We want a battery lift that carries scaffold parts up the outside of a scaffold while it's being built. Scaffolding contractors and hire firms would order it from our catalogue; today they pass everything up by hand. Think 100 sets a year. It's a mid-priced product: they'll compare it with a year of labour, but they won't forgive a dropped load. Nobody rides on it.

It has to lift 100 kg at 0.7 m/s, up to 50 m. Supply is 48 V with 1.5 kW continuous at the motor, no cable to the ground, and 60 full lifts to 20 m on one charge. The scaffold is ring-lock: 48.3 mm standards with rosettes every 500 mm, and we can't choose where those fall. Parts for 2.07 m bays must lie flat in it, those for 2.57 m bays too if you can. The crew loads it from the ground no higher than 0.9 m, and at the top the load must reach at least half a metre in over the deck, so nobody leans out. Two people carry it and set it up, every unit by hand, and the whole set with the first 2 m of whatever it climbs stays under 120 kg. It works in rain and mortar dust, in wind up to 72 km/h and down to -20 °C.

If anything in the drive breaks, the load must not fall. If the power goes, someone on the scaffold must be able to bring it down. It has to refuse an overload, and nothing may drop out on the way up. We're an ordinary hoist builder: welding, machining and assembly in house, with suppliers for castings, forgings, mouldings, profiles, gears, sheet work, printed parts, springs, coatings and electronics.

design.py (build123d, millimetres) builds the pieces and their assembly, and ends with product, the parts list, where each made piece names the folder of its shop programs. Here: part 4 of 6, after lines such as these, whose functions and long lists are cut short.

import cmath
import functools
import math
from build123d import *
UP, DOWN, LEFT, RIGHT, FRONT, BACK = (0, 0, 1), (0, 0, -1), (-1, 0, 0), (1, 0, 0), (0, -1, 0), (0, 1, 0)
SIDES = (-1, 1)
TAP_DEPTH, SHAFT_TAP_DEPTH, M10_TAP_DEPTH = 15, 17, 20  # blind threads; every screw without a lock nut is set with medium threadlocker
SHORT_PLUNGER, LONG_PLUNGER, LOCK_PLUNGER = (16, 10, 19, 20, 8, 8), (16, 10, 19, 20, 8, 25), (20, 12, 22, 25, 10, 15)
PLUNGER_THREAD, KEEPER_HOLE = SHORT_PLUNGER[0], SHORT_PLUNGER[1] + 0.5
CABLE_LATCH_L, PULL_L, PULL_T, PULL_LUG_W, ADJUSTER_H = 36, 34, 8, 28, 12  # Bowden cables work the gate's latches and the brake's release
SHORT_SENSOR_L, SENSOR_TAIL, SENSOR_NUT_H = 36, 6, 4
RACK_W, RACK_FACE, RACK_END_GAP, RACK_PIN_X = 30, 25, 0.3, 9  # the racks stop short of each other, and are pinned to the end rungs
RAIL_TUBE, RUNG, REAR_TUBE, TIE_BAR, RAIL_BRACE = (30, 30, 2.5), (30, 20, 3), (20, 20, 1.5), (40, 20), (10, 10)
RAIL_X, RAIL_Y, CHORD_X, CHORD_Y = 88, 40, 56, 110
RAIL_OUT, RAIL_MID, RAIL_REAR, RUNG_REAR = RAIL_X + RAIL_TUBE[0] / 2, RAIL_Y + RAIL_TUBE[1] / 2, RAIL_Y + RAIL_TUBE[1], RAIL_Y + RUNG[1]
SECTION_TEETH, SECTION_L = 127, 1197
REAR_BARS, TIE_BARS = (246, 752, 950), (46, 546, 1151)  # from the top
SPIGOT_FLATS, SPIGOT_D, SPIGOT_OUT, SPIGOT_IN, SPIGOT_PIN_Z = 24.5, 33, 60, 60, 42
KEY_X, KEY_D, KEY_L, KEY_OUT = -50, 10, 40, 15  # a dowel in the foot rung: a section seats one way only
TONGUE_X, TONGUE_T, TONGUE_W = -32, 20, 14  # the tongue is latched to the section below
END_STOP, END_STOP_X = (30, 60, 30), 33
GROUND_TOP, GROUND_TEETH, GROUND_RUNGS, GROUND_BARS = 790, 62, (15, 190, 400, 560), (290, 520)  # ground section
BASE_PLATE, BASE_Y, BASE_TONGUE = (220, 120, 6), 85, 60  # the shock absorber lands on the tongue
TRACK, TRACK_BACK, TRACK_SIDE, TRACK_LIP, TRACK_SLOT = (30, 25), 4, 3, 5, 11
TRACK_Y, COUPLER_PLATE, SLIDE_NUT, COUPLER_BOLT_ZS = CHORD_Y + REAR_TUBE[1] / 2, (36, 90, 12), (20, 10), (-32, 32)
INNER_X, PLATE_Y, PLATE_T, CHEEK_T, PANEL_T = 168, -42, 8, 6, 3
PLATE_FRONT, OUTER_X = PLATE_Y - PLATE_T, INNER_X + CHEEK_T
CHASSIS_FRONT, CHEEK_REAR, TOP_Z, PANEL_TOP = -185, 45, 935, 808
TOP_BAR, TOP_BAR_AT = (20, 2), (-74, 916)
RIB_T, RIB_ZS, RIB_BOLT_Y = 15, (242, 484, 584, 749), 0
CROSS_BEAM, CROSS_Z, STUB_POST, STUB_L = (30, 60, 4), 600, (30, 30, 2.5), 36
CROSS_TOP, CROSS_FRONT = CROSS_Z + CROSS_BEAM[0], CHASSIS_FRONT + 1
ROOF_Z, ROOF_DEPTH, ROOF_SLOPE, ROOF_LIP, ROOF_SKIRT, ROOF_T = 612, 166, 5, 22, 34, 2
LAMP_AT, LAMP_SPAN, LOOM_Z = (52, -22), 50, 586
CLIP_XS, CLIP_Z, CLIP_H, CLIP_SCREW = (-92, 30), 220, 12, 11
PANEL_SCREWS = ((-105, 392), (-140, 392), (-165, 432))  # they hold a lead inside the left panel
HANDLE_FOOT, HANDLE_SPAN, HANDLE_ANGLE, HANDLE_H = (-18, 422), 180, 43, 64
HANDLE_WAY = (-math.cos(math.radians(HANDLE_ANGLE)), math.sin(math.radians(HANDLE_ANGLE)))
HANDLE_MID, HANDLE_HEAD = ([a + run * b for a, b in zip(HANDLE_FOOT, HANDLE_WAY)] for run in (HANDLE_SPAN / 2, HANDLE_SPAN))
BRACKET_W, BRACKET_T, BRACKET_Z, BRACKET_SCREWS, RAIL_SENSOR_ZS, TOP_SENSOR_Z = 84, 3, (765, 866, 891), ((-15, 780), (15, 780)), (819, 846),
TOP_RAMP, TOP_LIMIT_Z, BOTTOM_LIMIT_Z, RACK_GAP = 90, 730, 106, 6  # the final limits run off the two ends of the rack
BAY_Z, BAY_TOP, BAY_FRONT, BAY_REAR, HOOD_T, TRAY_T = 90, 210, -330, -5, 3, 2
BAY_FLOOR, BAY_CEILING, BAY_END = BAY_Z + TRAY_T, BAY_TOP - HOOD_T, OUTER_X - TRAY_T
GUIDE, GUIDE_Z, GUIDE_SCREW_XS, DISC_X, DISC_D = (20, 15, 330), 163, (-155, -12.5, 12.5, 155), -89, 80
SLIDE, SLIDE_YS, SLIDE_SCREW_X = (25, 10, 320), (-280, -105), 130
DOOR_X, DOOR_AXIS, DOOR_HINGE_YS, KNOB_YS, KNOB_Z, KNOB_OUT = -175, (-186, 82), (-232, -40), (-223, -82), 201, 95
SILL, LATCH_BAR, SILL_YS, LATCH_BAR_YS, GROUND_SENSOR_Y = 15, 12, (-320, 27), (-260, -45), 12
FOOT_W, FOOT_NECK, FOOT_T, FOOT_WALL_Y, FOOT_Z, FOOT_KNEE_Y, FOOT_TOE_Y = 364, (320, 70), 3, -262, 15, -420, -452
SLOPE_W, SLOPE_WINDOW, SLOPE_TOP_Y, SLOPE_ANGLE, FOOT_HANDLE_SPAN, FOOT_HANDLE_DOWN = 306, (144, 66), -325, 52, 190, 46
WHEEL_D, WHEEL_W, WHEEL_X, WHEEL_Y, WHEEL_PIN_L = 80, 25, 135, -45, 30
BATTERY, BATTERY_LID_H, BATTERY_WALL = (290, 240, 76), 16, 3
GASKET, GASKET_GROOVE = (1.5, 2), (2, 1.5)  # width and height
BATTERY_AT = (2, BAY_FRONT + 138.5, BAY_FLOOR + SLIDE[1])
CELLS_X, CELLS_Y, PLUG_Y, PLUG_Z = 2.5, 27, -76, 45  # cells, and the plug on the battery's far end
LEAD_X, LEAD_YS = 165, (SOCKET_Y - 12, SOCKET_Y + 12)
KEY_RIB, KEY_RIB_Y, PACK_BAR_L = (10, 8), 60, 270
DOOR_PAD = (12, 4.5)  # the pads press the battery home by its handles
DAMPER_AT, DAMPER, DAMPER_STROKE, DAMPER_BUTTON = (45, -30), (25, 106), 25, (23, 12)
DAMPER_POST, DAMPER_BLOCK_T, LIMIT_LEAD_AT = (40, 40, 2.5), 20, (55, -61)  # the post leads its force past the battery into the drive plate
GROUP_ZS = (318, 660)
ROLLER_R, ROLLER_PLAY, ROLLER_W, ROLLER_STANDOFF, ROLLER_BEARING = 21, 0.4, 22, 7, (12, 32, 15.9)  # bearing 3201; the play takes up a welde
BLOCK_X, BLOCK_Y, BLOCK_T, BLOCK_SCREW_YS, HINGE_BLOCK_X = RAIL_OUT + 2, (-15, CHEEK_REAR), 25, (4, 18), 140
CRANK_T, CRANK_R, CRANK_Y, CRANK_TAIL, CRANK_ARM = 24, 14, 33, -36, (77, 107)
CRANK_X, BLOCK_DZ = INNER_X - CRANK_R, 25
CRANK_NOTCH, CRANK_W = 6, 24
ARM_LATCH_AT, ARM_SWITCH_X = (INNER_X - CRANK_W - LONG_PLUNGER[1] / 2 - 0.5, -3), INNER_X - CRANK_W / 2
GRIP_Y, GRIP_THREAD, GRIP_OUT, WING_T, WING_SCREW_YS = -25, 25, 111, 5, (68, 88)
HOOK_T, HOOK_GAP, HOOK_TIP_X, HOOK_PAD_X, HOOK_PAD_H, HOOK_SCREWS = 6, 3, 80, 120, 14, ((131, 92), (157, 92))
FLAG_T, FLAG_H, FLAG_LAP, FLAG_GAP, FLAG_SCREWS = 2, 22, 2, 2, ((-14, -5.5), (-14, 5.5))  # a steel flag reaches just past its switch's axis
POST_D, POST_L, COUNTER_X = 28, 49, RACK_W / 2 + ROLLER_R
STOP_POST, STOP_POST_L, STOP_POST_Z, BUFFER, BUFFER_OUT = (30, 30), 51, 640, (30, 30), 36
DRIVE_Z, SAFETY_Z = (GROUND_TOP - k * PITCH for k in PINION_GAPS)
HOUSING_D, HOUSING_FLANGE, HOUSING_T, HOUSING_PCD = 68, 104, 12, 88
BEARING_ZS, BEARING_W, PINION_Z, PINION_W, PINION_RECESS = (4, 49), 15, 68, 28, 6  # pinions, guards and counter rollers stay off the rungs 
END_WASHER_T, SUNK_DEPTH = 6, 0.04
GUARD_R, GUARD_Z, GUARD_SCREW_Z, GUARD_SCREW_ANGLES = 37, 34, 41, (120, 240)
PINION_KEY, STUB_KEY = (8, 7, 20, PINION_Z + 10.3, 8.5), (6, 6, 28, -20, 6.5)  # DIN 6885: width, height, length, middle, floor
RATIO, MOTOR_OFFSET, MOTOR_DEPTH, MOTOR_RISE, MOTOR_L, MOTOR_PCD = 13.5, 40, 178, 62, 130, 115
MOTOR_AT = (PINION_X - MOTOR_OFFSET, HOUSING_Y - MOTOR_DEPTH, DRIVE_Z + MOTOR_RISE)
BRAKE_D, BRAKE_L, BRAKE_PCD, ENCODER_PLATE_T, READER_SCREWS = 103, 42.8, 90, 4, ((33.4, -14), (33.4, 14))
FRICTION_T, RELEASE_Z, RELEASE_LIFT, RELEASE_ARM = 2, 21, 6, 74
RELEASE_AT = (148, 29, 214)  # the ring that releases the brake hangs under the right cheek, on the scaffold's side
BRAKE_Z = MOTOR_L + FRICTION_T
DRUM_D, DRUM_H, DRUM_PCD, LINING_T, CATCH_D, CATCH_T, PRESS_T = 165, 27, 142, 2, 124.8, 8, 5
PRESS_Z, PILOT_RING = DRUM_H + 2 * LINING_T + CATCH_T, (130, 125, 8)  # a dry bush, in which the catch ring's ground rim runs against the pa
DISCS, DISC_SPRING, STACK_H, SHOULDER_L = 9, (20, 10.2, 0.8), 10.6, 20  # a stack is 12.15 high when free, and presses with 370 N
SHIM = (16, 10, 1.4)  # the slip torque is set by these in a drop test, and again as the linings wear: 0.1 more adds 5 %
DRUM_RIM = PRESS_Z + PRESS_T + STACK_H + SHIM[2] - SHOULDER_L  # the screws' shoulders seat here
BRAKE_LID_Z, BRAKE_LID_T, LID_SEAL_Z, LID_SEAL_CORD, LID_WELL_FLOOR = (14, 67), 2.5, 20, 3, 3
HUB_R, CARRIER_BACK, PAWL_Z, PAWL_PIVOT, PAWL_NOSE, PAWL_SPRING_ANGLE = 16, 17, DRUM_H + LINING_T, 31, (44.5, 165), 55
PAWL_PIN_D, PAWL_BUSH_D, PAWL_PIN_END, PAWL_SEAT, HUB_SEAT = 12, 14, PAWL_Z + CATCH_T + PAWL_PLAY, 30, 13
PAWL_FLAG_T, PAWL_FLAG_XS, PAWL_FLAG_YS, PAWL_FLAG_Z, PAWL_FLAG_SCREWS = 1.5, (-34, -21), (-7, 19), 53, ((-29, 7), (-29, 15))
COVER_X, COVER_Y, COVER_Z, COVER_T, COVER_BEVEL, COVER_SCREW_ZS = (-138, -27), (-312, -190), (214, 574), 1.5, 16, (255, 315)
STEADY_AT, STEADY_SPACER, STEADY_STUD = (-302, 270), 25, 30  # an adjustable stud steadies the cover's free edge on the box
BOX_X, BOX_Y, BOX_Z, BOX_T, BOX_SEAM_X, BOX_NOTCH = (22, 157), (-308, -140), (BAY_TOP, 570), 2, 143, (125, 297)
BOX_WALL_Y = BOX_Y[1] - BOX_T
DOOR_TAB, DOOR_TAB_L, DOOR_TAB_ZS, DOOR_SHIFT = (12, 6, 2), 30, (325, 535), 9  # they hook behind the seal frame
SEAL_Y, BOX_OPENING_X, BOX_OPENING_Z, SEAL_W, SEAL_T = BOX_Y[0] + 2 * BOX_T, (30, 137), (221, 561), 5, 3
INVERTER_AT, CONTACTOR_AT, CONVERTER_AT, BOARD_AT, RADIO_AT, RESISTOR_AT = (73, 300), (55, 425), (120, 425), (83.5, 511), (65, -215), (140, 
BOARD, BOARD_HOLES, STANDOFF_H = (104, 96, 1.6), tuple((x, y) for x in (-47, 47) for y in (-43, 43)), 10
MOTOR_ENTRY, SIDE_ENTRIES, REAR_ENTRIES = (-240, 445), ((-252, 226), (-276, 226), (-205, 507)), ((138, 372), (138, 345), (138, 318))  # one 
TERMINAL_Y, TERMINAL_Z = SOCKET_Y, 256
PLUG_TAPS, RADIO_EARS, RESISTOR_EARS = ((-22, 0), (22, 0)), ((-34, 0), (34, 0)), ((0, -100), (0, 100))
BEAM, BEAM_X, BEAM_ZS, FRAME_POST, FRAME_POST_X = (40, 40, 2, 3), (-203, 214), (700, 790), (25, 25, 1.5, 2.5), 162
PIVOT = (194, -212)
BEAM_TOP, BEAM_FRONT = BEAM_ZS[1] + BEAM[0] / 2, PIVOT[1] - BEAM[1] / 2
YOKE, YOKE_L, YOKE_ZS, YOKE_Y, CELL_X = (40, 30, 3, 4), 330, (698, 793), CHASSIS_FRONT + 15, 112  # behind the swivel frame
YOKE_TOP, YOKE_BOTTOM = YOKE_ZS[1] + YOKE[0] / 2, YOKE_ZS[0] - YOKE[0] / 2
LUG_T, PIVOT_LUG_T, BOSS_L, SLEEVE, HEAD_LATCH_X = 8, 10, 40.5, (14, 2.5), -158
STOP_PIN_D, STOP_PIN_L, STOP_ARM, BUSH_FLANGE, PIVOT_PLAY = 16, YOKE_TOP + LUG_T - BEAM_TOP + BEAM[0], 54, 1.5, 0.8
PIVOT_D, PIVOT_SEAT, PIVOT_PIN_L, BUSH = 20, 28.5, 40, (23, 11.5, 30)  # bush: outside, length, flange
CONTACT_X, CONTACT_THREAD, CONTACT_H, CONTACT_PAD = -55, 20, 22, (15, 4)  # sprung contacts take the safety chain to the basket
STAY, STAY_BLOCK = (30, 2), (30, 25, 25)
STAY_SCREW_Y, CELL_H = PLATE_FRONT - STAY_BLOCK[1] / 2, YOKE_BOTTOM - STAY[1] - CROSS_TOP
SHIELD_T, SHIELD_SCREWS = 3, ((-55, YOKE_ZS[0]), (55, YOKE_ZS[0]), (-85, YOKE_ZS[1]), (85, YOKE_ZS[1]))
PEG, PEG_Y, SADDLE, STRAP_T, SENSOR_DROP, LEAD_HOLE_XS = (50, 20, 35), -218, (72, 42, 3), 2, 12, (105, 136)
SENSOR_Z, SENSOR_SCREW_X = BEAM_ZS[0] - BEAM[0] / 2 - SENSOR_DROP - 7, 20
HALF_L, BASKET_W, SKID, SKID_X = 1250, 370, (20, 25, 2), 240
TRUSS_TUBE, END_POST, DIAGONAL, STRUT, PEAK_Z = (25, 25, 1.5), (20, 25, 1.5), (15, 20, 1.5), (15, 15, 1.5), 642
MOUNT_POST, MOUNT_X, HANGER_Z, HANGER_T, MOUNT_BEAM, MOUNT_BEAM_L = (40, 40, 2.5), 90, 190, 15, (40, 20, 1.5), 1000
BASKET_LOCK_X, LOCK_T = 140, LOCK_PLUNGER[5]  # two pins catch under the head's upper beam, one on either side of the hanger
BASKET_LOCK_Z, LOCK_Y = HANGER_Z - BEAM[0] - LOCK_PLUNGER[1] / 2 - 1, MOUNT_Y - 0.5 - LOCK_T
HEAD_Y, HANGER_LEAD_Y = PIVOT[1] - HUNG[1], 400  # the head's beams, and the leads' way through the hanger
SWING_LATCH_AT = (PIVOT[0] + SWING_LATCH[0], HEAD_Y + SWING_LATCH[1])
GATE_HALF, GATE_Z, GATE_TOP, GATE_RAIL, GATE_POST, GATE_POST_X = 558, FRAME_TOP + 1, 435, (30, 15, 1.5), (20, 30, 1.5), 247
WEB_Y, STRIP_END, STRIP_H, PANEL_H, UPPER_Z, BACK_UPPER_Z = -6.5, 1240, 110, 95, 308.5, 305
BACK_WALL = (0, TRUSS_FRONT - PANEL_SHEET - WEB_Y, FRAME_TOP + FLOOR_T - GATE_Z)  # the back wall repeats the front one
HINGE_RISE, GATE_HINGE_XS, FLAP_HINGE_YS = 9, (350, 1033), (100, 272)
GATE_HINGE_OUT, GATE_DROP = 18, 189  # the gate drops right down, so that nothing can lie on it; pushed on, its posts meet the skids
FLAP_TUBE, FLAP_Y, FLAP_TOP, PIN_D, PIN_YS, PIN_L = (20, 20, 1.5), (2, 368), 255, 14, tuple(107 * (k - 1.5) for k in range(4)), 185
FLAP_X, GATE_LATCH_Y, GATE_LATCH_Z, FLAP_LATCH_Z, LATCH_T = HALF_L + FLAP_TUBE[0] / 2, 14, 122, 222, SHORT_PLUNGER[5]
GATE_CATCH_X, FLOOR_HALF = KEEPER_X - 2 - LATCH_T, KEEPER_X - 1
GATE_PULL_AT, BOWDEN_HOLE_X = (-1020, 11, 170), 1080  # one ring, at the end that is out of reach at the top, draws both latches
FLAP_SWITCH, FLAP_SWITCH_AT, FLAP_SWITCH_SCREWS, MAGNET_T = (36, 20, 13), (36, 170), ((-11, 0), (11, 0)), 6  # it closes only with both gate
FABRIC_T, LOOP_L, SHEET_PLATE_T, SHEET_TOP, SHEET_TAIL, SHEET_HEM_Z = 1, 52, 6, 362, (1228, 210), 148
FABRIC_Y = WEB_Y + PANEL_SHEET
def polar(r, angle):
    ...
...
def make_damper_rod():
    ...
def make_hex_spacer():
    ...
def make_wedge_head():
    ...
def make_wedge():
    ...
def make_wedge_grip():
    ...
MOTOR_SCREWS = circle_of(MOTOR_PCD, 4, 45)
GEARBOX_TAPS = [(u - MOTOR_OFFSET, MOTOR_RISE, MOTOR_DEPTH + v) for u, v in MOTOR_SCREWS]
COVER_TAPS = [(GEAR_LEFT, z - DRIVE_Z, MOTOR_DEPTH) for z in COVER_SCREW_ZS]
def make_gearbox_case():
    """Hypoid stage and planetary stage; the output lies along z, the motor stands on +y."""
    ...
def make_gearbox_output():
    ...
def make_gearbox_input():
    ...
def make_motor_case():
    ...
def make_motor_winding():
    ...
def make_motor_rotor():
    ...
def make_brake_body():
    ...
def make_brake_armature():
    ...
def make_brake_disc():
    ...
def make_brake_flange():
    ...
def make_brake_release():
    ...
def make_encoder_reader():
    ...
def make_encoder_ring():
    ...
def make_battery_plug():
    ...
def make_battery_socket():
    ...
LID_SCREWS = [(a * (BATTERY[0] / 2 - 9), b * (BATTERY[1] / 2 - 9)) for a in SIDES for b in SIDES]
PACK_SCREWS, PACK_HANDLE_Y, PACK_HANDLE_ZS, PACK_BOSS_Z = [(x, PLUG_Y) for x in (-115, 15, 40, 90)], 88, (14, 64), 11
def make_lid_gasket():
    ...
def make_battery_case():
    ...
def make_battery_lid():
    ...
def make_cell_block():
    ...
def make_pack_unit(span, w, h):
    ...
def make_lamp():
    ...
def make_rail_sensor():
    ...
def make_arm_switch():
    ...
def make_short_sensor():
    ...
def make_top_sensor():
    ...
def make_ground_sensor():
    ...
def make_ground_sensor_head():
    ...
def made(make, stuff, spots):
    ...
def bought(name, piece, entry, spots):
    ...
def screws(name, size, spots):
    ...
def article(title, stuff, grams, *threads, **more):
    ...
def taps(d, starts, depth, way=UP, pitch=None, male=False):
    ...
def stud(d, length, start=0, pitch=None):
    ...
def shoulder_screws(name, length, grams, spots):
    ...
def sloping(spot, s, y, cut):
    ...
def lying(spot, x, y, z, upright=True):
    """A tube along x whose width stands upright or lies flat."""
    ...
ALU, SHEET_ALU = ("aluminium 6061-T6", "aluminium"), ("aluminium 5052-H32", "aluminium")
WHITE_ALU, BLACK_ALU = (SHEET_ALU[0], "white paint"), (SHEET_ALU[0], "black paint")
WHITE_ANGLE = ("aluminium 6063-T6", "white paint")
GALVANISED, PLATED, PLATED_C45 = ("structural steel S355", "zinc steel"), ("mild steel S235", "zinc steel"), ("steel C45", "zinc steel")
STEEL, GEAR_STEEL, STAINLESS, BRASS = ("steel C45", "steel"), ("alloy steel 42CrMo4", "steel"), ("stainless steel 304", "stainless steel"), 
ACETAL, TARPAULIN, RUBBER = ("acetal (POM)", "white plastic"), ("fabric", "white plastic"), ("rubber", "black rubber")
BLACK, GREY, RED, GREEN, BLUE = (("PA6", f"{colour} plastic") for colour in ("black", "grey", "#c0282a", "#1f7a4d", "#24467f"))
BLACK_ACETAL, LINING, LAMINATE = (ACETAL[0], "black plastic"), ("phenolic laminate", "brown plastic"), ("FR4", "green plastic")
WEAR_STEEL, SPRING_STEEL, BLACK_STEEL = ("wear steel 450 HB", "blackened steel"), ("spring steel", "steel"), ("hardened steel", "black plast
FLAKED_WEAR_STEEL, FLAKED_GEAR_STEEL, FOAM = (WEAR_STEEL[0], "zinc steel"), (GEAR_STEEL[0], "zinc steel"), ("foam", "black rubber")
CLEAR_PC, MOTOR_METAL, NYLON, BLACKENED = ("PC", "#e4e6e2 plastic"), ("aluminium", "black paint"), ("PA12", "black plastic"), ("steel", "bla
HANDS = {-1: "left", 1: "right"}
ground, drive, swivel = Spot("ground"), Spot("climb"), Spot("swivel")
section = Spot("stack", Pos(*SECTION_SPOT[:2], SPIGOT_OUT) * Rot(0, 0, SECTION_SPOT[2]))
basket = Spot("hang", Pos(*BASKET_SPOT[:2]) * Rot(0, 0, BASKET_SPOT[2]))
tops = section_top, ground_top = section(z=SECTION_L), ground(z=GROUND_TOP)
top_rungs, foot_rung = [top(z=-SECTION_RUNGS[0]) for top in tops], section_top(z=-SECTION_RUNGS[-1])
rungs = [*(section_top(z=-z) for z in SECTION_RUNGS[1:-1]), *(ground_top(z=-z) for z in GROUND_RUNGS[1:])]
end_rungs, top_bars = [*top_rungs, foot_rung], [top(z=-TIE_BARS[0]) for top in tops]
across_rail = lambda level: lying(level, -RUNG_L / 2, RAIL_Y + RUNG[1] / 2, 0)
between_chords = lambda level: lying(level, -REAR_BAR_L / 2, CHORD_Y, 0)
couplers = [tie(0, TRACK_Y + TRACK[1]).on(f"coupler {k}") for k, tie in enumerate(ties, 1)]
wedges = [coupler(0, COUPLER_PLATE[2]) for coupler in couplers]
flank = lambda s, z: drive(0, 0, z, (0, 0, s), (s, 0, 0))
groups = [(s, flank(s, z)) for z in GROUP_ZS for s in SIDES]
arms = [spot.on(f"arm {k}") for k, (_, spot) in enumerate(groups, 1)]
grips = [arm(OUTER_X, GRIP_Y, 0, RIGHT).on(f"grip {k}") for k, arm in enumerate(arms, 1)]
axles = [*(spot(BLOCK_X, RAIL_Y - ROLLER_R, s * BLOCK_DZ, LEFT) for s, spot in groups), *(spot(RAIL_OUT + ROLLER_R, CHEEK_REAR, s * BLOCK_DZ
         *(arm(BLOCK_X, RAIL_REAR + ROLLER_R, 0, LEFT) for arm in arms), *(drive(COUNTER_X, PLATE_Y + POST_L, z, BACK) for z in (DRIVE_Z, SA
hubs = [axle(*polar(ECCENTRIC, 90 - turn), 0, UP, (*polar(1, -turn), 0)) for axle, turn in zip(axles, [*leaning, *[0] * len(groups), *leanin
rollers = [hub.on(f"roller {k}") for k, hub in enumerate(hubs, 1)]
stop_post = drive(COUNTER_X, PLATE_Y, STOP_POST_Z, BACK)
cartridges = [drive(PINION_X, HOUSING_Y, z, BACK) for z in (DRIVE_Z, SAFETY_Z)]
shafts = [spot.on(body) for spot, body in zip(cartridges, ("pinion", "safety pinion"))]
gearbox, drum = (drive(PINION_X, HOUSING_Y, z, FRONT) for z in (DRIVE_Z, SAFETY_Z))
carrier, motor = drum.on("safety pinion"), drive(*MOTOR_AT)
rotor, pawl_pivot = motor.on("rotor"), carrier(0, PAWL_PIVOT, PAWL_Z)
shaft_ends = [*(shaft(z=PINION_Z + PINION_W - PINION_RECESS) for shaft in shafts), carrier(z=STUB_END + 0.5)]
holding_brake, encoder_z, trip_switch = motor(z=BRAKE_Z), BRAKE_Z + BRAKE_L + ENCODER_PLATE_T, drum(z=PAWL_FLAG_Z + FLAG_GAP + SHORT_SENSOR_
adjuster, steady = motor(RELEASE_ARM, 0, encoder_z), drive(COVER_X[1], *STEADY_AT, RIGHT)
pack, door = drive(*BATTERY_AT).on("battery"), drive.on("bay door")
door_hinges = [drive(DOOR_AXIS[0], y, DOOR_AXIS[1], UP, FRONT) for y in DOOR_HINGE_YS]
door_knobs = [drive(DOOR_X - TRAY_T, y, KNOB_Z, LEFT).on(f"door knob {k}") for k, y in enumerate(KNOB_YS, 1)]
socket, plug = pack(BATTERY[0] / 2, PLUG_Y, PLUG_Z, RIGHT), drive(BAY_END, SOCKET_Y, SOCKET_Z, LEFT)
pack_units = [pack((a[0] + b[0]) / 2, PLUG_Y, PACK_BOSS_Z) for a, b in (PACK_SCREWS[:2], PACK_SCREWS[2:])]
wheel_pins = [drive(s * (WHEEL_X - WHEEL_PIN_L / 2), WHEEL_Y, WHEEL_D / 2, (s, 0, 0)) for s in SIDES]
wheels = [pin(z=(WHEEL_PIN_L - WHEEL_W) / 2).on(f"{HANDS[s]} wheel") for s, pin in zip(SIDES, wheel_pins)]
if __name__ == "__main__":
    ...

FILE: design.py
    foot_handle, sill_x, sill_z = drive(*FOOT_HANDLE_AT, tuple(SLOPE_NORMAL)), DOOR_AXIS[0] + HINGE_RISE, BAY_Z - SILL / 2
    ground_sensor = drive(sill_x, GROUND_SENSOR_Y, sill_z, LEFT, FRONT)
    roof = drive(0, CROSS_FRONT, CROSS_Z, (0, *polar(1, 90 + ROOF_SLOPE)))(0, -ROOF_DEPTH, ROOF_Z - CROSS_Z)  # it falls to the front
    lamps = [roof(s * INNER_X, *LAMP_AT, (s, 0, 0)) for s in SIDES]
    bracket, clips = drive(0, PLATE_FRONT - BRACKET_T, 0, FRONT), [drive(x, PLATE_Y, CLIP_Z, BACK) for x in CLIP_XS]
    panel_screws = [drive(-OUTER_X, y, z, LEFT, way) for (y, z), way in zip(PANEL_SCREWS, (BACK, BACK, UP))]
    panel_clips = [screw(0, -CLIP_SCREW, -PANEL_T, DOWN) for screw in panel_screws]
    damper, top_limit = drive(*DAMPER_AT, BASE_PLATE[2]), drive(0, PLATE_FRONT - SENSOR_NUT_H, TOP_LIMIT_Z, FRONT)
    bottom_limit = drive(0, RAIL_Y - RACK_FACE - RACK_GAP - SHORT_SENSOR_L, BOTTOM_LIMIT_Z, FRONT)
    sensor_nuts = [*(bracket(0, z, -BRACKET_T, DOWN) for z in RAIL_SENSOR_ZS), top_limit(way=DOWN), drum(z=BRAKE_LID_Z[1]), drum(z=BRAKE_LID_Z[1] - BRAKE_LID_T, way=DOWN),
                   drive(0, BAY_REAR, BOTTOM_LIMIT_Z, BACK), drive(0, BAY_REAR - TRAY_T, BOTTOM_LIMIT_Z, FRONT)]

    # Control box
    fascia, wall = (lambda x, z: drive(x, BOX_Y[0], z, FRONT)), (lambda x, z: drive(x, BOX_WALL_Y, z, FRONT))
    behind = lambda x, z: fascia(x, z)(z=-BOX_T, way=DOWN)
    inverter, contactor, converter, board = wall(*INVERTER_AT), wall(*CONTACTOR_AT), wall(*CONVERTER_AT), wall(*BOARD_AT)(z=STANDOFF_H - BOX_T)
    radio, resistor, terminal = drive(*RADIO_AT, BAY_TOP + BOX_T), drive(RESISTOR_AT[0], PLATE_FRONT, RESISTOR_AT[1], FRONT), drive(BOX_NOTCH[0], TERMINAL_Y, TERMINAL_Z, RIGHT)
    motor_gland = drive(BOX_X[0], *MOTOR_ENTRY, LEFT)
    glands = [*(drive(BOX_X[0], y, z, LEFT) for y, z in SIDE_ENTRIES), *(drive(x, BOX_Y[1], z, BACK) for x, z in REAR_ENTRIES)]

    # Head
    cells = [drive(s * CELL_X, YOKE_Y, CROSS_TOP) for s in SIDES]
    lug_faces = [drive(*PIVOT, YOKE_BOTTOM), drive(*PIVOT, YOKE_TOP, DOWN)]
    bosses = [swivel(*PIVOT, BEAM_ZS[0] + BEAM[0] / 2, DOWN), swivel(*PIVOT, YOKE_TOP - PIVOT_PLAY - BUSH_FLANGE - BOSS_L)]
    pivot_pins = [boss(z=BOSS_L - PIVOT_SEAT) for boss in bosses]
    magnet = drive(0, CHASSIS_FRONT - SHIELD_T, SENSOR_Z, FRONT)
    basket_sensor = swivel(0, PIVOT[1], BEAM_ZS[0] - BEAM[0] / 2 - SENSOR_DROP, DOWN)

    # Basket
    gate, back_wall, truss_y = basket.on("gate"), basket(*BACK_WALL), BASKET_W - TRUSS_TUBE[1] / 2
    flaps = [basket(s * FLAP_X, sum(FLAP_Y) / 2, 0, UP, (s, 0, 0)).on(f"{HANDS[s]} flap") for s in SIDES]
    flap_half = (FLAP_Y[1] - FLAP_Y[0]) / 2
    gate_hinges = [basket(s * x, -GATE_HINGE_OUT, GATE_Z - HINGE_RISE) for s in SIDES for x in GATE_HINGE_XS]
    flap_hinges = [(s, basket(s * (HALF_L + HINGE_RISE), y, GATE_Z - HINGE_RISE, UP, (0, s, 0))) for s in SIDES for y in FLAP_HINGE_YS]
    web = lambda spot, x, z, y=WEB_Y: spot(x, y, z, FRONT)
    walls, sheet_back = (gate, back_wall), FABRIC_Y + FABRIC_T
    flap_switches = [basket(s * FLAP_X, *FLAP_SWITCH_AT, (-s, 0, 0), UP).on(flap.body) for s, flap in zip(SIDES, flaps)]
    gate_magnets = [gate(s * (GATE_CATCH_X + LATCH_T), *FLAP_SWITCH_AT, (s, 0, 0), UP) for s in SIDES]
    contact_head, contact_pad = basket(CONTACT_X, HEAD_Y, HANGER_Z + HANGER_T), swivel(CONTACT_X, PIVOT[1], BEAM_TOP)
    pulls = {"gate release": gate(*GATE_PULL_AT, RIGHT, UP), "brake pull": drive(*RELEASE_AT, DOWN)}

    # Plungers; the bevel of each faces its x axis
    latches = {"head latch": drive(HEAD_LATCH_X, PIVOT[1], YOKE_TOP + LUG_T, UP, FRONT),
               **{f"{HANDS[s]} flap latch": basket(s * FLAP_X, BASKET_W + LATCH_T, FLAP_LATCH_Z, BACK, (s, 0, 0)) for s in SIDES}}
    long_latches = {**{f"arm latch {k}": spot(*ARM_LATCH_AT, s * (BLOCK_DZ + BLOCK_T / 2), (0, 0, s), LEFT) for k, (s, spot) in enumerate(groups, 1)},
                    **{name: bar(TONGUE_X, TRACK_Y, 0, BACK, UP) for name, bar in zip(("section latch", "ground latch"), top_bars)}}
    basket_locks = {f"{HANDS[s]} basket lock": basket(s * BASKET_LOCK_X, LOCK_Y, BASKET_LOCK_Z, FRONT, DOWN) for s in SIDES}
    locks = {**basket_locks, "swing latch": basket(*SWING_LATCH_AT, HANGER_Z + HANGER_T + LOCK_T, UP, BACK)}
    gate_latches = {f"{HANDS[s]} gate latch": gate(s * GATE_CATCH_X, GATE_LATCH_Y, GATE_LATCH_Z, (-s, 0, 0)) for s in SIDES}
    plungers = {"Plunger": (SHORT_PLUNGER, latches), "Long plunger": (LONG_PLUNGER, long_latches), "Lock plunger": (LOCK_PLUNGER, locks), "Cable latch": (SHORT_PLUNGER, gate_latches)}
    sliding = lambda spots: [spot.on(name) for name, spot in spots.items()]

    COUPLER, HINGE = "ring-lock scaffold coupler", "weld-on stop hinge 40 x 14, 90 degrees"
    MOTOR = "brushless servo motor 48 V 1.5 kW 4.8 N m 3000 rpm, flange 100, shaft 19"
    GEARBOX, BRAKE = f"right-angle gearbox {RATIO}:1, 150 N m, keyed bore 20, with shaft seals", "spring-applied holding brake 12 N m, 24 V, bore 14, with friction plate, dust ring and hand release"
    ENCODER, ROLLER = "magnetic encoder ring and reader 32, bore 12, 12800 steps", "double-row ball bearing 3201-2RS, 12 x 32 x 15.9"
    PLUNGER = "index plunger M{0} x 1.5 x {5}, hardened bevelled pin {1}, travel {4}, "
    SHORT, LONG, LOCK = PLUNGER.format(*SHORT_PLUNGER) + "no rest position", PLUNGER.format(*LONG_PLUNGER) + "with rest position", PLUNGER.format(*LOCK_PLUNGER) + "no rest position"
    CABLE_LATCH, RING_PULL = PLUNGER.format(*SHORT_PLUNGER) + "spring return, for a Bowden cable", "ring pull M16 x 1.5 for one or two Bowden cables, with stops"
    GATE_HINGE, SHOCK = "weld-on hinge 50 x 16 with stainless pin 8", "self-compensating hydraulic shock absorber M25 x 1.5, stroke 25, 136 J, for 110 to 1100 kg"
    INDUCTIVE = "inductive safety switch M12, 24 V, {} mm range on steel, two channels, for series connection"
    WHEEL, PACK_BOX = "wheel 80 x 25, rubber tyre, plain bore 10", "enclosure 290 x 240 x 92, IP65"
    LIT, STOP = "illuminated push button 22 mm, 38 mm lens, 24 V LED", "emergency stop button 22 mm, 28 mm head, twist release, 2 NC"
    START, KEY, MAIN = "push button 16 mm, 1 NO", "key switch 16 mm, 1 NO", "rotary main switch 22 mm, 60 V 10 A"
    AERIAL, PROBE, READER = "wideband stub aerial for 868 MHz and LTE, with SMA elbow socket", "ultrasonic sensor 24 V, 1.5 m", "magnetic safety switch 24 V, 2 NO, with M12 Y-plug"
    KEY_STEEL, HINGE_ALU = "parallel key DIN6885 A {} x {} x {}, quenched and tempered 42CrMo4", ("aluminium 6063-T6", "aluminium")
    panel_thread = lambda d: stud(d, 13, pitch=1)
    grommet = lambda hole, t, grams: article(f"snap-in rubber cable bushing for a {hole} mm hole, bore {hole - 4}, {t} mm panel", RUBBER, grams)
    knob = lambda d, h, thread, length, grams: article(f"knurled knob {d} x {h} with stud M{thread} x {length} and nylon locking patch", BLACK, grams, stud(thread, length))
    panel_nut = lambda d, h, pitch, stuff: article(f"panel nut M{d} x {pitch}", stuff, 2, taps(d, [(0, 0)], h, pitch=pitch))
    gland_nut = lambda d, grams: article(f"lock nut for a cable gland M{d} x 1.5", BLACK, grams, taps(d, [(0, 0)], 5, pitch=1.5))
    handle = lambda span, thread, grams: article(f"bridge handle {span}, M{thread}", BLACK, grams, taps(thread, [(s * span / 2, 0) for s in SIDES], 2 * thread))

    assembly = Compound(children=[
        *made(make_base_plate, ALU, [ground(0, BASE_Y)]),  # Base plate
        *made(make_ground_member, ALU, [ground(s * RAIL_X, RAIL_MID, BASE_PLATE[2]) for s in SIDES]),  # Ground member
        *made(make_ground_chord, ALU, [ground(s * CHORD_X, CHORD_Y, BASE_PLATE[2]) for s in SIDES]),  # Ground chord

        *made(make_ground_rack, PLATED_C45, [ground(0, RAIL_Y - RACK_FACE / 2, GROUND_TOP)]),  # Ground rack
        *made(make_side_member, ALU, [section(s * RAIL_X, RAIL_MID) for s in SIDES]),  # Side member
        *made(make_rear_chord, ALU, [section(s * CHORD_X, CHORD_Y) for s in SIDES]),  # Rear chord
        *made(make_top_rung, ALU, [across_rail(level) for level in top_rungs]),  # Top rung
        *made(make_foot_rung, ALU, [across_rail(foot_rung)]),  # Foot rung
        *bought("Rail key", make_dowel(KEY_D, KEY_L), f"ISO2338 {KEY_D}x{KEY_L}", [section(KEY_X, RAIL_Y + RUNG[1] / 2, -KEY_OUT)]),  # Rail key
        *made(make_rung, ALU, [across_rail(level) for level in rungs]),  # Rung
        *made(make_rail_tie, ALU, [level(s * CHORD_X, RUNG_REAR, 0, BACK) for level in (*end_rungs, *rungs) for s in SIDES]),  # Rail tie
        *made(make_rear_bar, ALU, [between_chords(top(z=-z)) for top, bars in zip(tops, (REAR_BARS, GROUND_BARS)) for z in bars]),  # Rear bar
        *made(make_top_tie_bar, ALU, [between_chords(level) for level in top_bars]),  # Top tie bar
        *made(make_tie_bar, ALU, [between_chords(section_top(z=-z)) for z in TIE_BARS[1:]]),  # Tie bar
        *made(make_rail_tongue, ALU, [section(TONGUE_X - TONGUE_T / 2, 0, 0, RIGHT)]),  # Rail tongue
        *made(make_tie_track, ALU, [section(0, TRACK_Y)]),  # Tie track
        *made(make_ground_track, ALU, [ground(0, TRACK_Y, BASE_PLATE[2])]),  # Ground track
        *made(make_rail_brace, ALU, [sloping(section, s, CHORD_Y, RAIL_BRACE_CUT) for s in SIDES]),  # Rail brace
        *made(make_rack, PLATED_C45, [section(0, RAIL_Y - RACK_FACE / 2, SECTION_L)]),  # Rack
        *screws("Rack screw", "ISO4762 M6x12", [level(0, RAIL_Y + RUNG[2], 0, BACK) for level in rungs]),  # Rack screw
        *screws("End rack screw", "ISO4762 M6x30", [level(0, RUNG_REAR, 0, BACK) for level in end_rungs]),  # End rack screw
        *bought("Rack pin", make_spring_pin(6, 40), article("slotted spring pin ISO 8752 6 x 40, heavy duty, 26.04 kN", SPRING_STEEL, 5.3), [level(RACK_PIN_X, RAIL_Y - RACK_FACE + 1, 0, FRONT) for level in end_rungs]),  # Rack pin
        *made(make_spigot, ALU, [section(s * RAIL_X, RAIL_MID) for s in SIDES]),  # Spigot
        *bought("Spigot pin", make_spring_pin(6, RAIL_TUBE[1]), article("slotted spring pin ISO 8752 6 x 30, heavy duty, 26.04 kN", SPRING_STEEL, 3.945), [section(s * RAIL_X, RAIL_Y, SPIGOT_PIN_Z, FRONT) for s in SIDES]),  # Spigot pin
        *made(make_end_stop, ALU, [top_rungs[0](END_STOP_X, RAIL_Y, 0, FRONT)]),  # End stop
        *screws("End stop screw", "ISO4762 M10x35", [top_rungs[0](END_STOP_X, RUNG_REAR, 0, BACK)]),  # End stop screw
        *made(make_coupler_plate, ALU, [wedge(way=FRONT) for wedge in wedges]),  # Coupler plate
        *made(make_slide_nut, PLATED_C45, [coupler(0, -TRACK_LIP - SLIDE_NUT[1] / 2, -COUPLER_PLATE[1] / 2) for coupler in couplers]),  # Slide nut
        *bought("Wedge head", make_wedge_head(), article(COUPLER, ("cast steel", "zinc steel"), 380, taps(10, [(0, 0, 0)], 20, BACK)), wedges),  # Wedge head
        *bought("Wedge", make_wedge(), article(COUPLER, ("steel", "zinc steel"), 130), wedges),  # Wedge
        *bought("Wedge grip", make_wedge_grip(), article(COUPLER, RED, 35), wedges[2:3]),  # Wedge grip
        *screws("Coupler screw", "ISO10642 M10x30", [coupler(0, SUNK_DEPTH + 0.01, 0, FRONT) for coupler in couplers]),  # Coupler screw
        *screws("Coupler bolt", "ISO4017 M10x30", [wedge(0, 0, z, BACK) for wedge in wedges for z in COUPLER_BOLT_ZS]),  # Coupler bolt

        *made(make_drive_plate, ALU, [drive(0, PLATE_Y, 0, FRONT)]),  # Drive plate
        *made(make_cheek, ALU, [drive(x, 0, 0, RIGHT) for x in (-OUTER_X, INNER_X)]),  # Cheek
        *made(make_side_panel, ALU, [drive(OUTER_X - PANEL_T, 0, 0, RIGHT)]),  # Side panel
        *made(make_left_panel, ALU, [drive(-OUTER_X, 0, 0, RIGHT)]),  # Left panel
        *made(make_rib, ALU, [flank(s, z)(INNER_X, PLATE_Y) for z in RIB_ZS for s in SIDES]),  # Rib
        *screws("Rib bolt", "ISO4017 M8x20", [flank(s, z)(OUTER_X, RIB_BOLT_Y, 0, RIGHT) for z in RIB_ZS for s in SIDES]),  # Rib bolt
        *made(make_top_bar, ALU, [drive(-INNER_X, *TOP_BAR_AT, RIGHT)]),  # Top bar
        *made(make_cross_beam, ALU, [lying(drive, PANEL_T - OUTER_X, CROSS_FRONT + CROSS_BEAM[1] / 2, CROSS_Z + CROSS_BEAM[0] / 2)]),  # Cross beam
        *made(make_stub_post, ALU, [drive(s * (OUTER_X - PANEL_T - STUB_POST[0] / 2), CROSS_FRONT + STUB_POST[1] / 2, CROSS_TOP) for s in SIDES]),  # Stub post
        *made(make_stay_block, ALU, [drive(s * CELL_X, STAY_SCREW_Y, z) for z in (YOKE_BOTTOM, YOKE_TOP - STAY_BLOCK[2]) for s in SIDES]),  # Stay block
        *made(make_release_lug, ALU, [drive(*RELEASE_AT, UP, BACK)]),  # Release lug
        *made(make_roof, SHEET_ALU, [roof]),  # Roof
        *bought("Warning lamp", make_lamp(), article("LED warning lamp 24 V 2 W, red", ("PC", "#c0282a plastic"), 40, taps(4, [(s * LAMP_SPAN / 2, 0) for s in SIDES], 10)), lamps),  # Warning lamp
        *screws("Lamp screw", "ISO7380 M4x10", [lamp(s * LAMP_SPAN / 2, 0, -ROOF_T, DOWN) for lamp in lamps for s in SIDES]),  # Lamp screw
        *bought("Side handle", make_bridge_handle(HANDLE_SPAN, HANDLE_H, 26, 28, 8, pocket=7), handle(HANDLE_SPAN, 8, 130), [drive(s * OUTER_X, *HANDLE_MID, (s, 0, 0), (0, *HANDLE_WAY)) for s in SIDES]),  # Side handle
        *screws("Handle foot screw", "ISO4762 M8x20", [drive(s * INNER_X, *HANDLE_FOOT, (-s, 0, 0)) for s in SIDES]),  # Handle foot screw
        *screws("Handle head screw", "ISO7380 M8x16", [drive(s * (OUTER_X - PANEL_T), *HANDLE_HEAD, (-s, 0, 0)) for s in SIDES]),  # Handle head screw
        *bought("Cable clip", make_cable_clip(), article("screw-on stand-off holder for a 3 mm lead", BLACK, 1.2), [*clips, *panel_clips]),  # Cable clip
        *screws("Clip screw", "ISO7380 M4x10", [clip(0, -CLIP_SCREW, 3) for clip in clips]),  # Clip screw
        *screws("Panel screw", "ISO7380 M4x12", panel_screws),  # Panel screw
        *bought("Panel nut", make_lock_nut(4), "ISO10511 M4", [clip(0, -CLIP_SCREW, 3) for clip in panel_clips]),  # Panel nut
        *bought("Arm switch", make_arm_switch(), article(INDUCTIVE.format(4), BLACK, 18, stud(12, PLATE_T)), [drive(s * ARM_SWITCH_X, PLATE_FRONT, z, FRONT) for z in GROUP_ZS for s in SIDES]),  # Arm switch
        *made(make_sensor_bracket, SHEET_ALU, [drive(0, PLATE_FRONT)]),  # Sensor bracket
        *screws("Bracket screw", "ISO4762 M6x10", [bracket(*spot) for spot in BRACKET_SCREWS]),  # Bracket screw
        *bought("Rail sensor", make_rail_sensor(), article(INDUCTIVE.format(8), BLACK, 30, stud(12, 50)), [*(bracket(0, z) for z in RAIL_SENSOR_ZS), top_limit]),  # Rail sensor
        *bought("Bottom limit switch", make_short_sensor(), article(f"short {INDUCTIVE.format(8)}", BLACK, 20, stud(12, SHORT_SENSOR_L)), [bottom_limit]),  # Bottom limit switch
        *bought("Sensor nut", make_nut(12, 17, SENSOR_NUT_H), panel_nut(12, SENSOR_NUT_H, 1, BRASS), sensor_nuts),  # Sensor nut
        *bought("Top sensor", make_top_sensor(), article("infrared obstacle sensor 24 V", BLACK, 12, taps(4, [(0, 0)], 9)), [bracket(0, TOP_SENSOR_Z)]),  # Top sensor
        *screws("Top sensor screw", "ISO7380 M4x10", [bracket(0, TOP_SENSOR_Z, -BRACKET_T, DOWN)]),  # Top sensor screw

        *made(make_bay_hood, SHEET_ALU, [drive]),  # Bay hood
        *made(make_bay_tray, SHEET_ALU, [drive]),  # Bay tray
        *made(make_bay_end, SHEET_ALU, [drive(BAY_END, 0, 0, RIGHT)]),  # Bay end
        *made(make_sill, ALU, [drive(sill_x + SILL / 2, SILL_YS[0], sill_z, BACK)]),  # Sill
        *made(make_latch_bar, ALU, [drive(DOOR_X + LATCH_BAR / 2, LATCH_BAR_YS[0], KNOB_Z, BACK)]),  # Latch bar
        *made(make_rear_guide, ALU, [lying(drive, -SLIDE[2] / 2, BATTERY_AT[1] + BATTERY[1] / 2 + 0.5 + REAR_TUBE[1] / 2, BAY_FLOOR + REAR_TUBE[0] / 2)]),  # Rear guide
        *made(make_damper_post, ALU, [drive(*DAMPER_AT, BAY_FLOOR)]),  # Damper post
        *made(make_damper_block, ALU, [drive(*DAMPER_AT, BAY_Z - DAMPER_BLOCK_T)]),  # Damper block
        *bought("Damper body", make_damper_body(), article(SHOCK, BLACKENED, 230, taps(DAMPER[0], [(0, 0, DAMPER_BUTTON[1] + 1)], DAMPER[1], male=True)), [damper]),  # Damper body
        *bought("Damper rod", make_damper_rod(), article(SHOCK, STAINLESS, 40), [damper.on("damper")]),  # Damper rod
        *bought("Damper nut", make_nut(DAMPER[0], 30, 8), article("lock nut M25 x 1.5", BLACKENED, 19, taps(DAMPER[0], [(0, 0)], 8)), [drive(*DAMPER_AT, BAY_Z - DAMPER_BLOCK_T, DOWN)]),  # Damper nut
        *made(make_hold_down_bar, ALU, [lying(drive, BATTERY_AT[0] - PACK_BAR_L / 2, BATTERY_AT[1], BAY_CEILING - LATCH_BAR / 2)]),  # Hold down bar
        *made(make_front_guide, ACETAL, [lying(drive, -GUIDE[2] / 2, BAY_FRONT + HOOD_T + GUIDE[1] / 2, GUIDE_Z)]),  # Front guide
        *screws("Guide screw", "ISO7380 M5x16", [drive(x, BAY_FRONT, GUIDE_Z, FRONT) for x in GUIDE_SCREW_XS]),  # Guide screw
        *made(make_bay_disc, SHEET_ALU, [drive(DISC_X, BAY_FRONT, GUIDE_Z, FRONT)]),  # Bay disc
        *bought("Disc knob", make_knob(20, 6, 5, 16), knob(20, 6, 5, 16, 5), [drive(DISC_X, BAY_FRONT - TRAY_T, GUIDE_Z, FRONT)]),  # Disc knob
        *made(make_battery_slide, ACETAL, [drive(0, y, BAY_FLOOR) for y in SLIDE_YS]),  # Battery slide
        *screws("Slide screw", "ISO7380 M4x10", [drive(s * SLIDE_SCREW_X, y, BAY_Z, DOWN) for y in SLIDE_YS for s in SIDES]),  # Slide screw
        *made(make_bay_door, SHEET_ALU, [door]),  # Bay door
        *bought("Door pad", make_door_pad(), "FOOT {}x{}".format(*DOOR_PAD), [door(DOOR_X, BATTERY_AT[1] + s * PACK_HANDLE_Y, BATTERY_AT[2] + sum(PACK_HANDLE_ZS) / 2, LEFT) for s in SIDES]),  # Door pad
        *screws("Door hinge screw", "ISO7380 M4x6", [hinge(z=HINGE_RISE + TRAY_T).on("bay door") for hinge in door_hinges]),  # Door hinge screw
        *bought("Door knob", make_knob(20, 22, 6, 12), knob(20, 22, 6, 12, 10), door_knobs),  # Door knob
        *bought("Ground sensor", make_ground_sensor(), article(PROBE, ("PBT", "light grey plastic"), 25), [ground_sensor]),  # Ground sensor
        *bought("Ground sensor plug", make_ground_sensor_head(), article(PROBE, BLACK, 5), [ground_sensor]),  # Ground sensor plug
        *screws("Ground sensor screw", "ISO4762 M4x25", [ground_sensor(s * 8, 0, 16) for s in SIDES]),  # Ground sensor screw
        *made(make_foot, SHEET_ALU, [drive]),  # Foot
        *made(make_foot_slope, SHEET_ALU, [drive]),  # Foot slope
        *bought("Foot handle", make_foot_handle(), handle(FOOT_HANDLE_SPAN, 6, 70), [foot_handle]),  # Foot handle
        *screws("Foot handle screw", "ISO7380 M6x12", [foot_handle(s * FOOT_HANDLE_SPAN / 2, 0, -FOOT_T, DOWN) for s in SIDES]),  # Foot handle screw
        *made(make_wheel_bracket, ALU, [drive(x, WHEEL_Y, WHEEL_D / 2, RIGHT) for x in (WHEEL_PIN_L / 2 - WHEEL_X, WHEEL_X - WHEEL_PIN_L / 2 - RIB_T)]),  # Wheel bracket
        *shoulder_screws("Wheel pin", WHEEL_PIN_L, 32, wheel_pins),  # Wheel pin
        *bought("Wheel centre", make_wheel_centre(), article(WHEEL, RED, 35), wheels),  # Wheel centre
        *bought("Wheel tyre", make_wheel_tyre(), article(WHEEL, RUBBER, 70), wheels),  # Wheel tyre
        *bought("Battery plug", make_battery_plug(), article("sealed blind-mate power plug with guide shroud, floating 1.5 mm, 2 poles, 60 V 120 A, IP67", BLACK, 55, taps(4, PLUG_TAPS, 9)), [plug]),  # Battery plug
        *screws("Plug screw", "ISO7380 M4x10", [plug(u, v, -TRAY_T, DOWN) for u, v in PLUG_TAPS]),  # Plug screw
        *bought("Hood grommet", make_grommet(12, 16, HOOD_T), grommet(12, HOOD_T, 0.8), [drive(x, y, BAY_TOP) for x, y in (*((LEAD_X, y) for y in LEAD_YS), LIMIT_LEAD_AT)]),  # Hood grommet

        *bought("Battery case", make_battery_case(), article(PACK_BOX, ("PC", "grey plastic"), 620, taps(4, [(x, y, PACK_BOSS_Z) for x, y in PACK_SCREWS], 8, DOWN), taps(5, [(x, y, BATTERY[2]) for x, y in LID_SCREWS], 14, DOWN)), [pack]),  # Battery case
        *bought("Battery lid", make_battery_lid(), article(f"lid with gasket for {PACK_BOX}", ("PC", "grey plastic"), 320), [pack(z=BATTERY[2])]),  # Battery lid
        *bought("Lid gasket", make_lid_gasket(), article(f"lid with gasket for {PACK_BOX}", RUBBER, 4), [pack(z=BATTERY[2] + GASKET_GROOVE[1] - GASKET[1])]),  # Lid gasket
        *screws("Lid screw", "ISO4762 M5x20", [pack(x, y, BATTERY[2] + BATTERY_LID_H - 6) for x, y in LID_SCREWS]),  # Lid screw
        *bought("Cell block", make_cell_block(), article("lithium-ion module 48 V 28 Ah, 91 cells 21700, with thermistor", ("steel", "#24467f plastic"), 6600), [pack(CELLS_X, CELLS_Y, BATTERY_WALL)]),  # Cell block
        *bought("Battery protection", make_pack_unit(PACK_SCREWS[1][0] - PACK_SCREWS[0][0], 50, 14), article("battery management and protection module 13S 48 V 100 A with precharge", MOTOR_METAL, 190), pack_units[:1]),  # Battery protection
        *bought("Battery fuse", make_pack_unit(PACK_SCREWS[3][0] - PACK_SCREWS[2][0], 20, 18), article("fuse 58 V 80 A in its holder", BLACK, 35), pack_units[1:]),  # Battery fuse
        *screws("Pack screw", "ISO7380 M4x10", [pack(x, y, PACK_BOSS_Z + 3) for x, y in PACK_SCREWS]),  # Pack screw
        *bought("Battery socket", make_battery_socket(), article("sealed blind-mate power socket, touch-safe, 2 poles, 60 V 120 A, IP67", BLACK, 45, taps(4, PLUG_TAPS, 9)), [socket]),  # Battery socket
        *screws("Socket screw", "ISO7380 M4x10", [socket(u, v, -BATTERY_WALL, DOWN) for u, v in PLUG_TAPS]),  # Socket screw
        *made(make_key_rib, ALU, [lying(pack, -PACK_BAR_L / 2, s * KEY_RIB_Y, -KEY_RIB[1] / 2, False) for s in SIDES]),  # Key rib
        *bought("Battery handle", make_bridge_handle(PACK_HANDLE_ZS[1] - PACK_HANDLE_ZS[0], 28, 14, 14, 5), handle(PACK_HANDLE_ZS[1] - PACK_HANDLE_ZS[0], 5, 18), [pack(-BATTERY[0] / 2, s * PACK_HANDLE_Y, sum(PACK_HANDLE_ZS) / 2, LEFT, UP) for s in SIDES]),  # Battery handle
        *bought("Battery handle screw", make_screw("ISO7380 M5x10"), article("sealing screw with O-ring under its head, M5 x 10", STAINLESS, 2.2, stud(5, 10)), [pack(BATTERY_WALL - BATTERY[0] / 2, s * PACK_HANDLE_Y, z, RIGHT) for s in SIDES for z in PACK_HANDLE_ZS]),  # Battery handle screw

        *made(make_roller_block, ALU, [spot(z=s * BLOCK_DZ) for s, spot in groups]),  # Roller block
        *made(make_hinge_block, ALU, [spot(z=-s * BLOCK_DZ) for s, spot in groups]),  # Hinge block
        *screws("Block screw", "ISO4762 M8x20", [spot(OUTER_X, y, k * BLOCK_DZ, RIGHT) for _, spot in groups for k in SIDES for y in BLOCK_SCREW_YS]),  # Block screw
        *made(make_roller_arm, ALU, arms),  # Roller arm
        *shoulder_screws("Arm pin", 2 * BLOCK_DZ, 44, [spot(CRANK_X, CRANK_Y, s * (BLOCK_T / 2 - BLOCK_DZ), (0, 0, s)) for s, spot in groups]),  # Arm pin
        *bought("Grip screw", make_knob(20, 58, 10, GRIP_THREAD), knob(20, 58, 10, GRIP_THREAD, 55), grips),  # Grip screw
        *made(make_wing, ALU, [arm(INNER_X, 0, 0, RIGHT) for arm in arms]),  # Wing
        *screws("Wing bolt", "ISO4017 M6x16", [arm(INNER_X + WING_T, y, 0, RIGHT) for arm in arms for y in WING_SCREW_YS]),  # Wing bolt
        *made(make_retaining_hook, GALVANISED, [arm(z=CRANK_T / 2 + HOOK_PAD_H) for arm in arms]),  # Retaining hook
        *screws("Hook screw", "ISO4762 M8x20", [arm(x, y, CRANK_T / 2 + HOOK_PAD_H + HOOK_T) for arm in arms for x, y in HOOK_SCREWS]),  # Hook screw
        *made(make_arm_flag, PLATED, arms),  # Arm flag
        *screws("Flag screw", "ISO7380 M4x10", [arm(INNER_X - CRANK_W - FLAG_T, y, z, LEFT) for arm in arms for y, z in FLAG_SCREWS]),  # Flag screw
        *made(make_roller_post, ALU, [drive(COUNTER_X, PLATE_Y, z, BACK) for z in (DRIVE_Z, SAFETY_Z)]),  # Roller post
        *made(make_stop_post, ALU, [stop_post]),  # Stop post
        *bought("Buffer", make_buffer(), article("polyurethane stop buffer 30 x 30, stud M8 x 15", RUBBER, 40, stud(8, TAP_DEPTH)), [stop_post(0, -STOP_POST[1] / 2, BUFFER_OUT, FRONT)]),  # Buffer
        *screws("Post screw", "ISO4762 M10x25", [drive(COUNTER_X, PLATE_FRONT, z, FRONT) for z in (DRIVE_Z, SAFETY_Z, STOP_POST_Z)]),  # Post screw
        *made(make_roller_spacer, STAINLESS, hubs),  # Roller spacer
        *bought("Roller inner ring", make_ring(18.4, *ROLLER_BEARING[::2]), article(ROLLER, STEEL, 18), [hub(z=ROLLER_STANDOFF) for hub in hubs]),  # Roller inner ring
        *bought("Roller outer ring", make_ring(ROLLER_BEARING[1], 19, ROLLER_BEARING[2]), article(ROLLER, STEEL, 40), [roller(z=ROLLER_STANDOFF) for roller in rollers]),  # Roller outer ring
        *made(make_roller_tyre, BLACK_ACETAL, rollers),  # Roller tyre
        *bought("Roller washer", make_ring(16, 8.4, 1.6), "ISO7089 M8", [axle(z=BEARING_TOP) for axle in axles]),  # Roller washer
        *screws("Roller screw", "ISO7380 M8x35", [axle(z=BEARING_TOP + 1.6) for axle in axles]),  # Roller screw

        *made(make_bearing_housing, ALU, cartridges),  # Bearing housing
        *screws("Housing screw", "ISO4762 M8x35", [spot(u, v, HOUSING_T + PLATE_T) for spot in cartridges for u, v in circle_of(HOUSING_PCD, 4, 45)]),  # Housing screw
        *made(make_pinion_guard, NYLON, cartridges),  # Pinion guard
        *screws("Guard screw", "ISO7380 M4x10", [spot(*polar(GUARD_R, a), GUARD_SCREW_Z, (*polar(1, a), 0), UP) for spot in cartridges for a in GUARD_SCREW_ANGLES]),  # Guard screw
        *made(make_pinion_shaft, GEAR_STEEL, shafts),  # Pinion shaft
        *bought("Shaft inner ring", make_ring(33.6, 25, BEARING_W), "BEARING 6205", [shaft(z=z) for shaft in shafts for z in BEARING_ZS]),  # Shaft inner ring
        *bought("Shaft outer ring", make_ring(52, 34.2, BEARING_W), "BEARING 6205", [spot(z=z) for spot in cartridges for z in BEARING_ZS]),  # Shaft outer ring
        *made(make_inner_spacer, STEEL, shafts),  # Inner spacer
        *made(make_outer_spacer, ALU, cartridges),  # Outer spacer
        *made(make_pinion_ring, STEEL, shafts),  # Pinion ring
        *made(make_pinion, GEAR_STEEL, [shaft(z=PINION_Z) for shaft in shafts]),  # Pinion

        *bought("Pinion key", make_key(*PINION_KEY), article(KEY_STEEL.format(*PINION_KEY), GEAR_STEEL, 8), [shaft(PINION_KEY[4], 0, PINION_KEY[3], RIGHT, UP) for shaft in shafts]),  # Pinion key
        *bought("Stub key", make_key(*STUB_KEY), article(KEY_STEEL.format(*STUB_KEY), GEAR_STEEL, 7.5), [shaft(STUB_KEY[4], 0, STUB_KEY[3], RIGHT, UP) for shaft in shafts]),  # Stub key
        *made(make_end_washer, PLATED, shaft_ends),  # End washer
        *screws("Shaft screw", "ISO10642 M8x20", [end(z=END_WASHER_T - SUNK_DEPTH) for end in shaft_ends]),  # Shaft screw
        *bought("Gearbox case", make_gearbox_case(), article(GEARBOX, MOTOR_METAL, 2900, taps(8, circle_of(HOUSING_PCD, 4, 45), 17), taps(6, GEARBOX_TAPS, 14, FRONT), taps(5, COVER_TAPS, 12, RIGHT)), [gearbox]),  # Gearbox case
        *bought("Gearbox output", make_gearbox_output(), article(GEARBOX, STEEL, 1050), [gearbox.on("pinion")]),  # Gearbox output
        *bought("Gearbox input", make_gearbox_input(), article(GEARBOX, STEEL, 250), [rotor]),  # Gearbox input
        *bought("Motor case", make_motor_case(), article(MOTOR, MOTOR_METAL, 950, taps(5, [(x, y, MOTOR_L) for x, y in circle_of(BRAKE_PCD, 3, 90)], 13, DOWN)), [motor]),  # Motor case
        *bought("Motor winding", make_motor_winding(), article(MOTOR, ("copper", "copper"), 1850), [motor]),  # Motor winding
        *bought("Motor rotor", make_motor_rotor(), article(MOTOR, STEEL, 1400), [rotor]),  # Motor rotor
        *screws("Motor screw", "ISO4762 M6x20", [motor(u, v, 10) for u, v in MOTOR_SCREWS]),  # Motor screw
        *bought("Brake flange", make_brake_flange(), article(BRAKE, STEEL, 118), [motor(z=MOTOR_L)]),  # Brake flange
        *bought("Brake body", make_brake_body(), article(BRAKE, ("steel", "zinc steel"), 1008), [holding_brake]),  # Brake body
        *bought("Brake dust ring", make_ring(BRAKE_D + 2.4, BRAKE_D, FRICTION_T + 15), article(BRAKE, RUBBER, 8), [motor(z=MOTOR_L)]),  # Brake dust ring
        *bought("Brake release", make_brake_release(), article(BRAKE, ("steel", "black paint"), 68), [holding_brake.on("brake release")]),  # Brake release
        *bought("Brake armature", make_brake_armature(), article(BRAKE, STEEL, 348), [holding_brake]),  # Brake armature
        *bought("Brake disc", make_brake_disc(), article(BRAKE, ("aluminium", "dark grey plastic"), 144), [rotor(z=BRAKE_Z)]),  # Brake disc
        *made(make_encoder_plate, ALU, [holding_brake(z=BRAKE_L)]),  # Encoder plate
        *screws("Brake screw", "ISO4762 M5x60", [motor(x, y, encoder_z) for x, y in circle_of(BRAKE_PCD, 3, 90)]),  # Brake screw
        *bought("Cable adjuster", make_cable_adjuster(), article("Bowden cable adjuster M6 x 10 with locking patch", BRASS, 5, stud(6, 10)), [adjuster]),  # Cable adjuster
        *bought("Pull body", make_pull_body(), article(RING_PULL, STAINLESS, 38, stud(PLUNGER_THREAD, PULL_T)), list(pulls.values())),  # Pull body
        *bought("Pull ring", make_pull_ring(), article(RING_PULL, STAINLESS, 55), sliding(pulls)),  # Pull ring
        *bought("Encoder reader", make_encoder_reader(), article(ENCODER, BLACK, 32), [motor(z=encoder_z)]),  # Encoder reader
        *screws("Reader screw", "ISO4762 M3x14", [motor(x, y, encoder_z + 10) for x, y in READER_SCREWS]),  # Reader screw
        *bought("Encoder ring", make_encoder_ring(), article(ENCODER, STEEL, 70, taps(3, [(-11, 0, 14)], 5, RIGHT)), [rotor(z=encoder_z + 0.5)]),  # Encoder ring
        *screws("Ring set screw", "ISO4026 M3x5", [rotor(-10.99, 0, encoder_z + 14.5, LEFT)]),  # Ring set screw
        *made(make_drive_cover, BLACK_ALU, [drive]),  # Drive cover
        *screws("Cover screw", "ISO7380 M5x10", [drive(COVER_X[0], MOTOR_AT[1], z, LEFT) for z in COVER_SCREW_ZS]),  # Cover screw
        *bought("Cover spacer", make_hex_spacer(), article(f"hex spacer M5 x {STEADY_SPACER}, tapped through", PLATED, 7, taps(5, [(0, 0)], STEADY_SPACER)), [steady]),  # Cover spacer
        *screws("Spacer screw", "ISO7380 M5x8", [steady(z=-COVER_T, way=DOWN)]),  # Spacer screw
        *bought("Cover stud", lathe_piece([(0, 0), *shank(5, STEADY_STUD)]), f"ROD M5x{STEADY_STUD}", [drive(BOX_X[0] - BOX_T, *STEADY_AT, RIGHT)]),  # Cover stud
        *bought("Stud nut", make_nut(5, 8, 4.7), "ISO4032 M5", [steady(z=STEADY_SPACER)]),  # Stud nut

        *made(make_brake_drum, ALU, [drum]),  # Brake drum
        *bought("Pilot ring", make_ring(*PILOT_RING), article("composite bush 125 x 130 x 8, PTFE-lined, runs dry", PLATED, 60), [drum(z=DRUM_H)]),  # Pilot ring
        *made(make_brake_lining, LINING, [drum(z=z) for z in (DRUM_H, PRESS_Z - LINING_T)]),  # Brake lining
        *made(make_catch_ring, WEAR_STEEL, [drum(z=DRUM_H + LINING_T)]),  # Catch ring
        *made(make_pressure_ring, PLATED, [drum(z=PRESS_Z)]),  # Pressure ring
        *bought("Disc spring", make_disc_spring(), article(f"stack of {DISCS} disc springs in series, DIN 2093 B, 20 x 10.2 x 0.8", ("spring steel", "blackened steel"), 13), [drum(x, y, PRESS_Z + PRESS_T) for x, y in STACKS]),  # Disc spring
        *bought("Pressure shim", make_ring(*SHIM), article("shim ring DIN 988, 10 x 16 x 1.4", SPRING_STEEL, 1.3), [drum(x, y, PRESS_Z + PRESS_T + STACK_H) for x, y in STACKS]),  # Pressure shim
        *shoulder_screws("Pressure screw", SHOULDER_L, 26, [drum(x, y, DRUM_RIM) for x, y in STACKS]),  # Pressure screw
        *made(make_brake_lid, NYLON, [drum]),  # Brake lid
        *bought("Brake lid seal", make_o_ring(DRUM_D, LID_SEAL_CORD), f"ORING {DRUM_D}x{LID_SEAL_CORD}", [drum(z=LID_SEAL_Z)]),  # Brake lid seal
        *screws("Brake lid screw", "ISO4762 M4x8", [drum(x, y, PRESS_Z + PRESS_T + LID_WELL_FLOOR) for x, y in BRAKE_LID_SCREWS]),  # Brake lid screw
        *bought("Trip switch", make_short_sensor(), article(f"short {INDUCTIVE.format(4)}", BLACK, 20, stud(12, SHORT_SENSOR_L)), [trip_switch]),  # Trip switch
        *made(make_pawl_carrier, FLAKED_GEAR_STEEL, [carrier]),  # Pawl carrier
        *bought("Pawl washer", make_ring(18, 6.4, 1.6), article("large washer ISO 7093 M6, 6.4 x 18 x 1.6", PLATED, 2.8), [carrier(0, PAWL_PIVOT, PAWL_PIN_END)]),  # Pawl washer
        *made(make_pawl, FLAKED_WEAR_STEEL, [carrier(z=PAWL_Z).on("pawl")]),  # Pawl
        *made(make_pawl_flag, PLATED, [carrier.on("pawl")]),  # Pawl flag
        *screws("Pawl flag screw", "ISO4762 M3x8", [carrier(x, y, PAWL_Z + CATCH_T + PAWL_FLAG_T).on("pawl") for x, y in PAWL_FLAG_SCREWS]),  # Pawl flag screw
        *bought("Pawl bush", make_ring(PAWL_BUSH_D, PAWL_PIN_D, CATCH_T), article("composite bush 12 x 14 x 8, PTFE-lined, runs dry", PLATED, 2.4), [pawl_pivot.on("pawl")]),  # Pawl bush
        *made(make_pawl_pin, FLAKED_GEAR_STEEL, [carrier(0, PAWL_PIVOT)]),  # Pawl pin
        *screws("Pawl screw", "ISO7380 M6x10", [carrier(0, PAWL_PIVOT, PAWL_PIN_END + 1.6)]),  # Pawl screw
        *made(make_pawl_spring, STAINLESS, [carrier(*polar(HUB_SEAT, PAWL_SPRING_ANGLE), SPRING_Z, SPRING_WAY, UP)]),  # Pawl spring

        *made(make_box_floor, WHITE_ALU, [drive]),  # Box floor
        *made(make_box_back, WHITE_ALU, [drive]),  # Box back
        *made(make_box_side, WHITE_ALU, [drive]),  # Box side
        *made(make_box_top, WHITE_ALU, [drive(z=BOX_Z[1] - BOX_T)]),  # Box top
        *made(make_seal_frame, WHITE_ALU, [drive(0, SEAL_Y + BOX_T, 0, FRONT)]),  # Seal frame
        *made(make_door_gasket, FOAM, [drive(0, SEAL_Y, 0, FRONT)]),  # Door gasket
        *made(make_box_door, WHITE_ALU, [drive]),  # Box door
        *made(make_door_tab, WHITE_ANGLE, [drive(BOX_OPENING_X[1] - 2 * DOOR_TAB[2], BOX_Y[0] + BOX_T + DOOR_TAB[1], z + DOOR_TAB_L / 2, DOWN) for z in DOOR_TAB_ZS]),  # Door tab
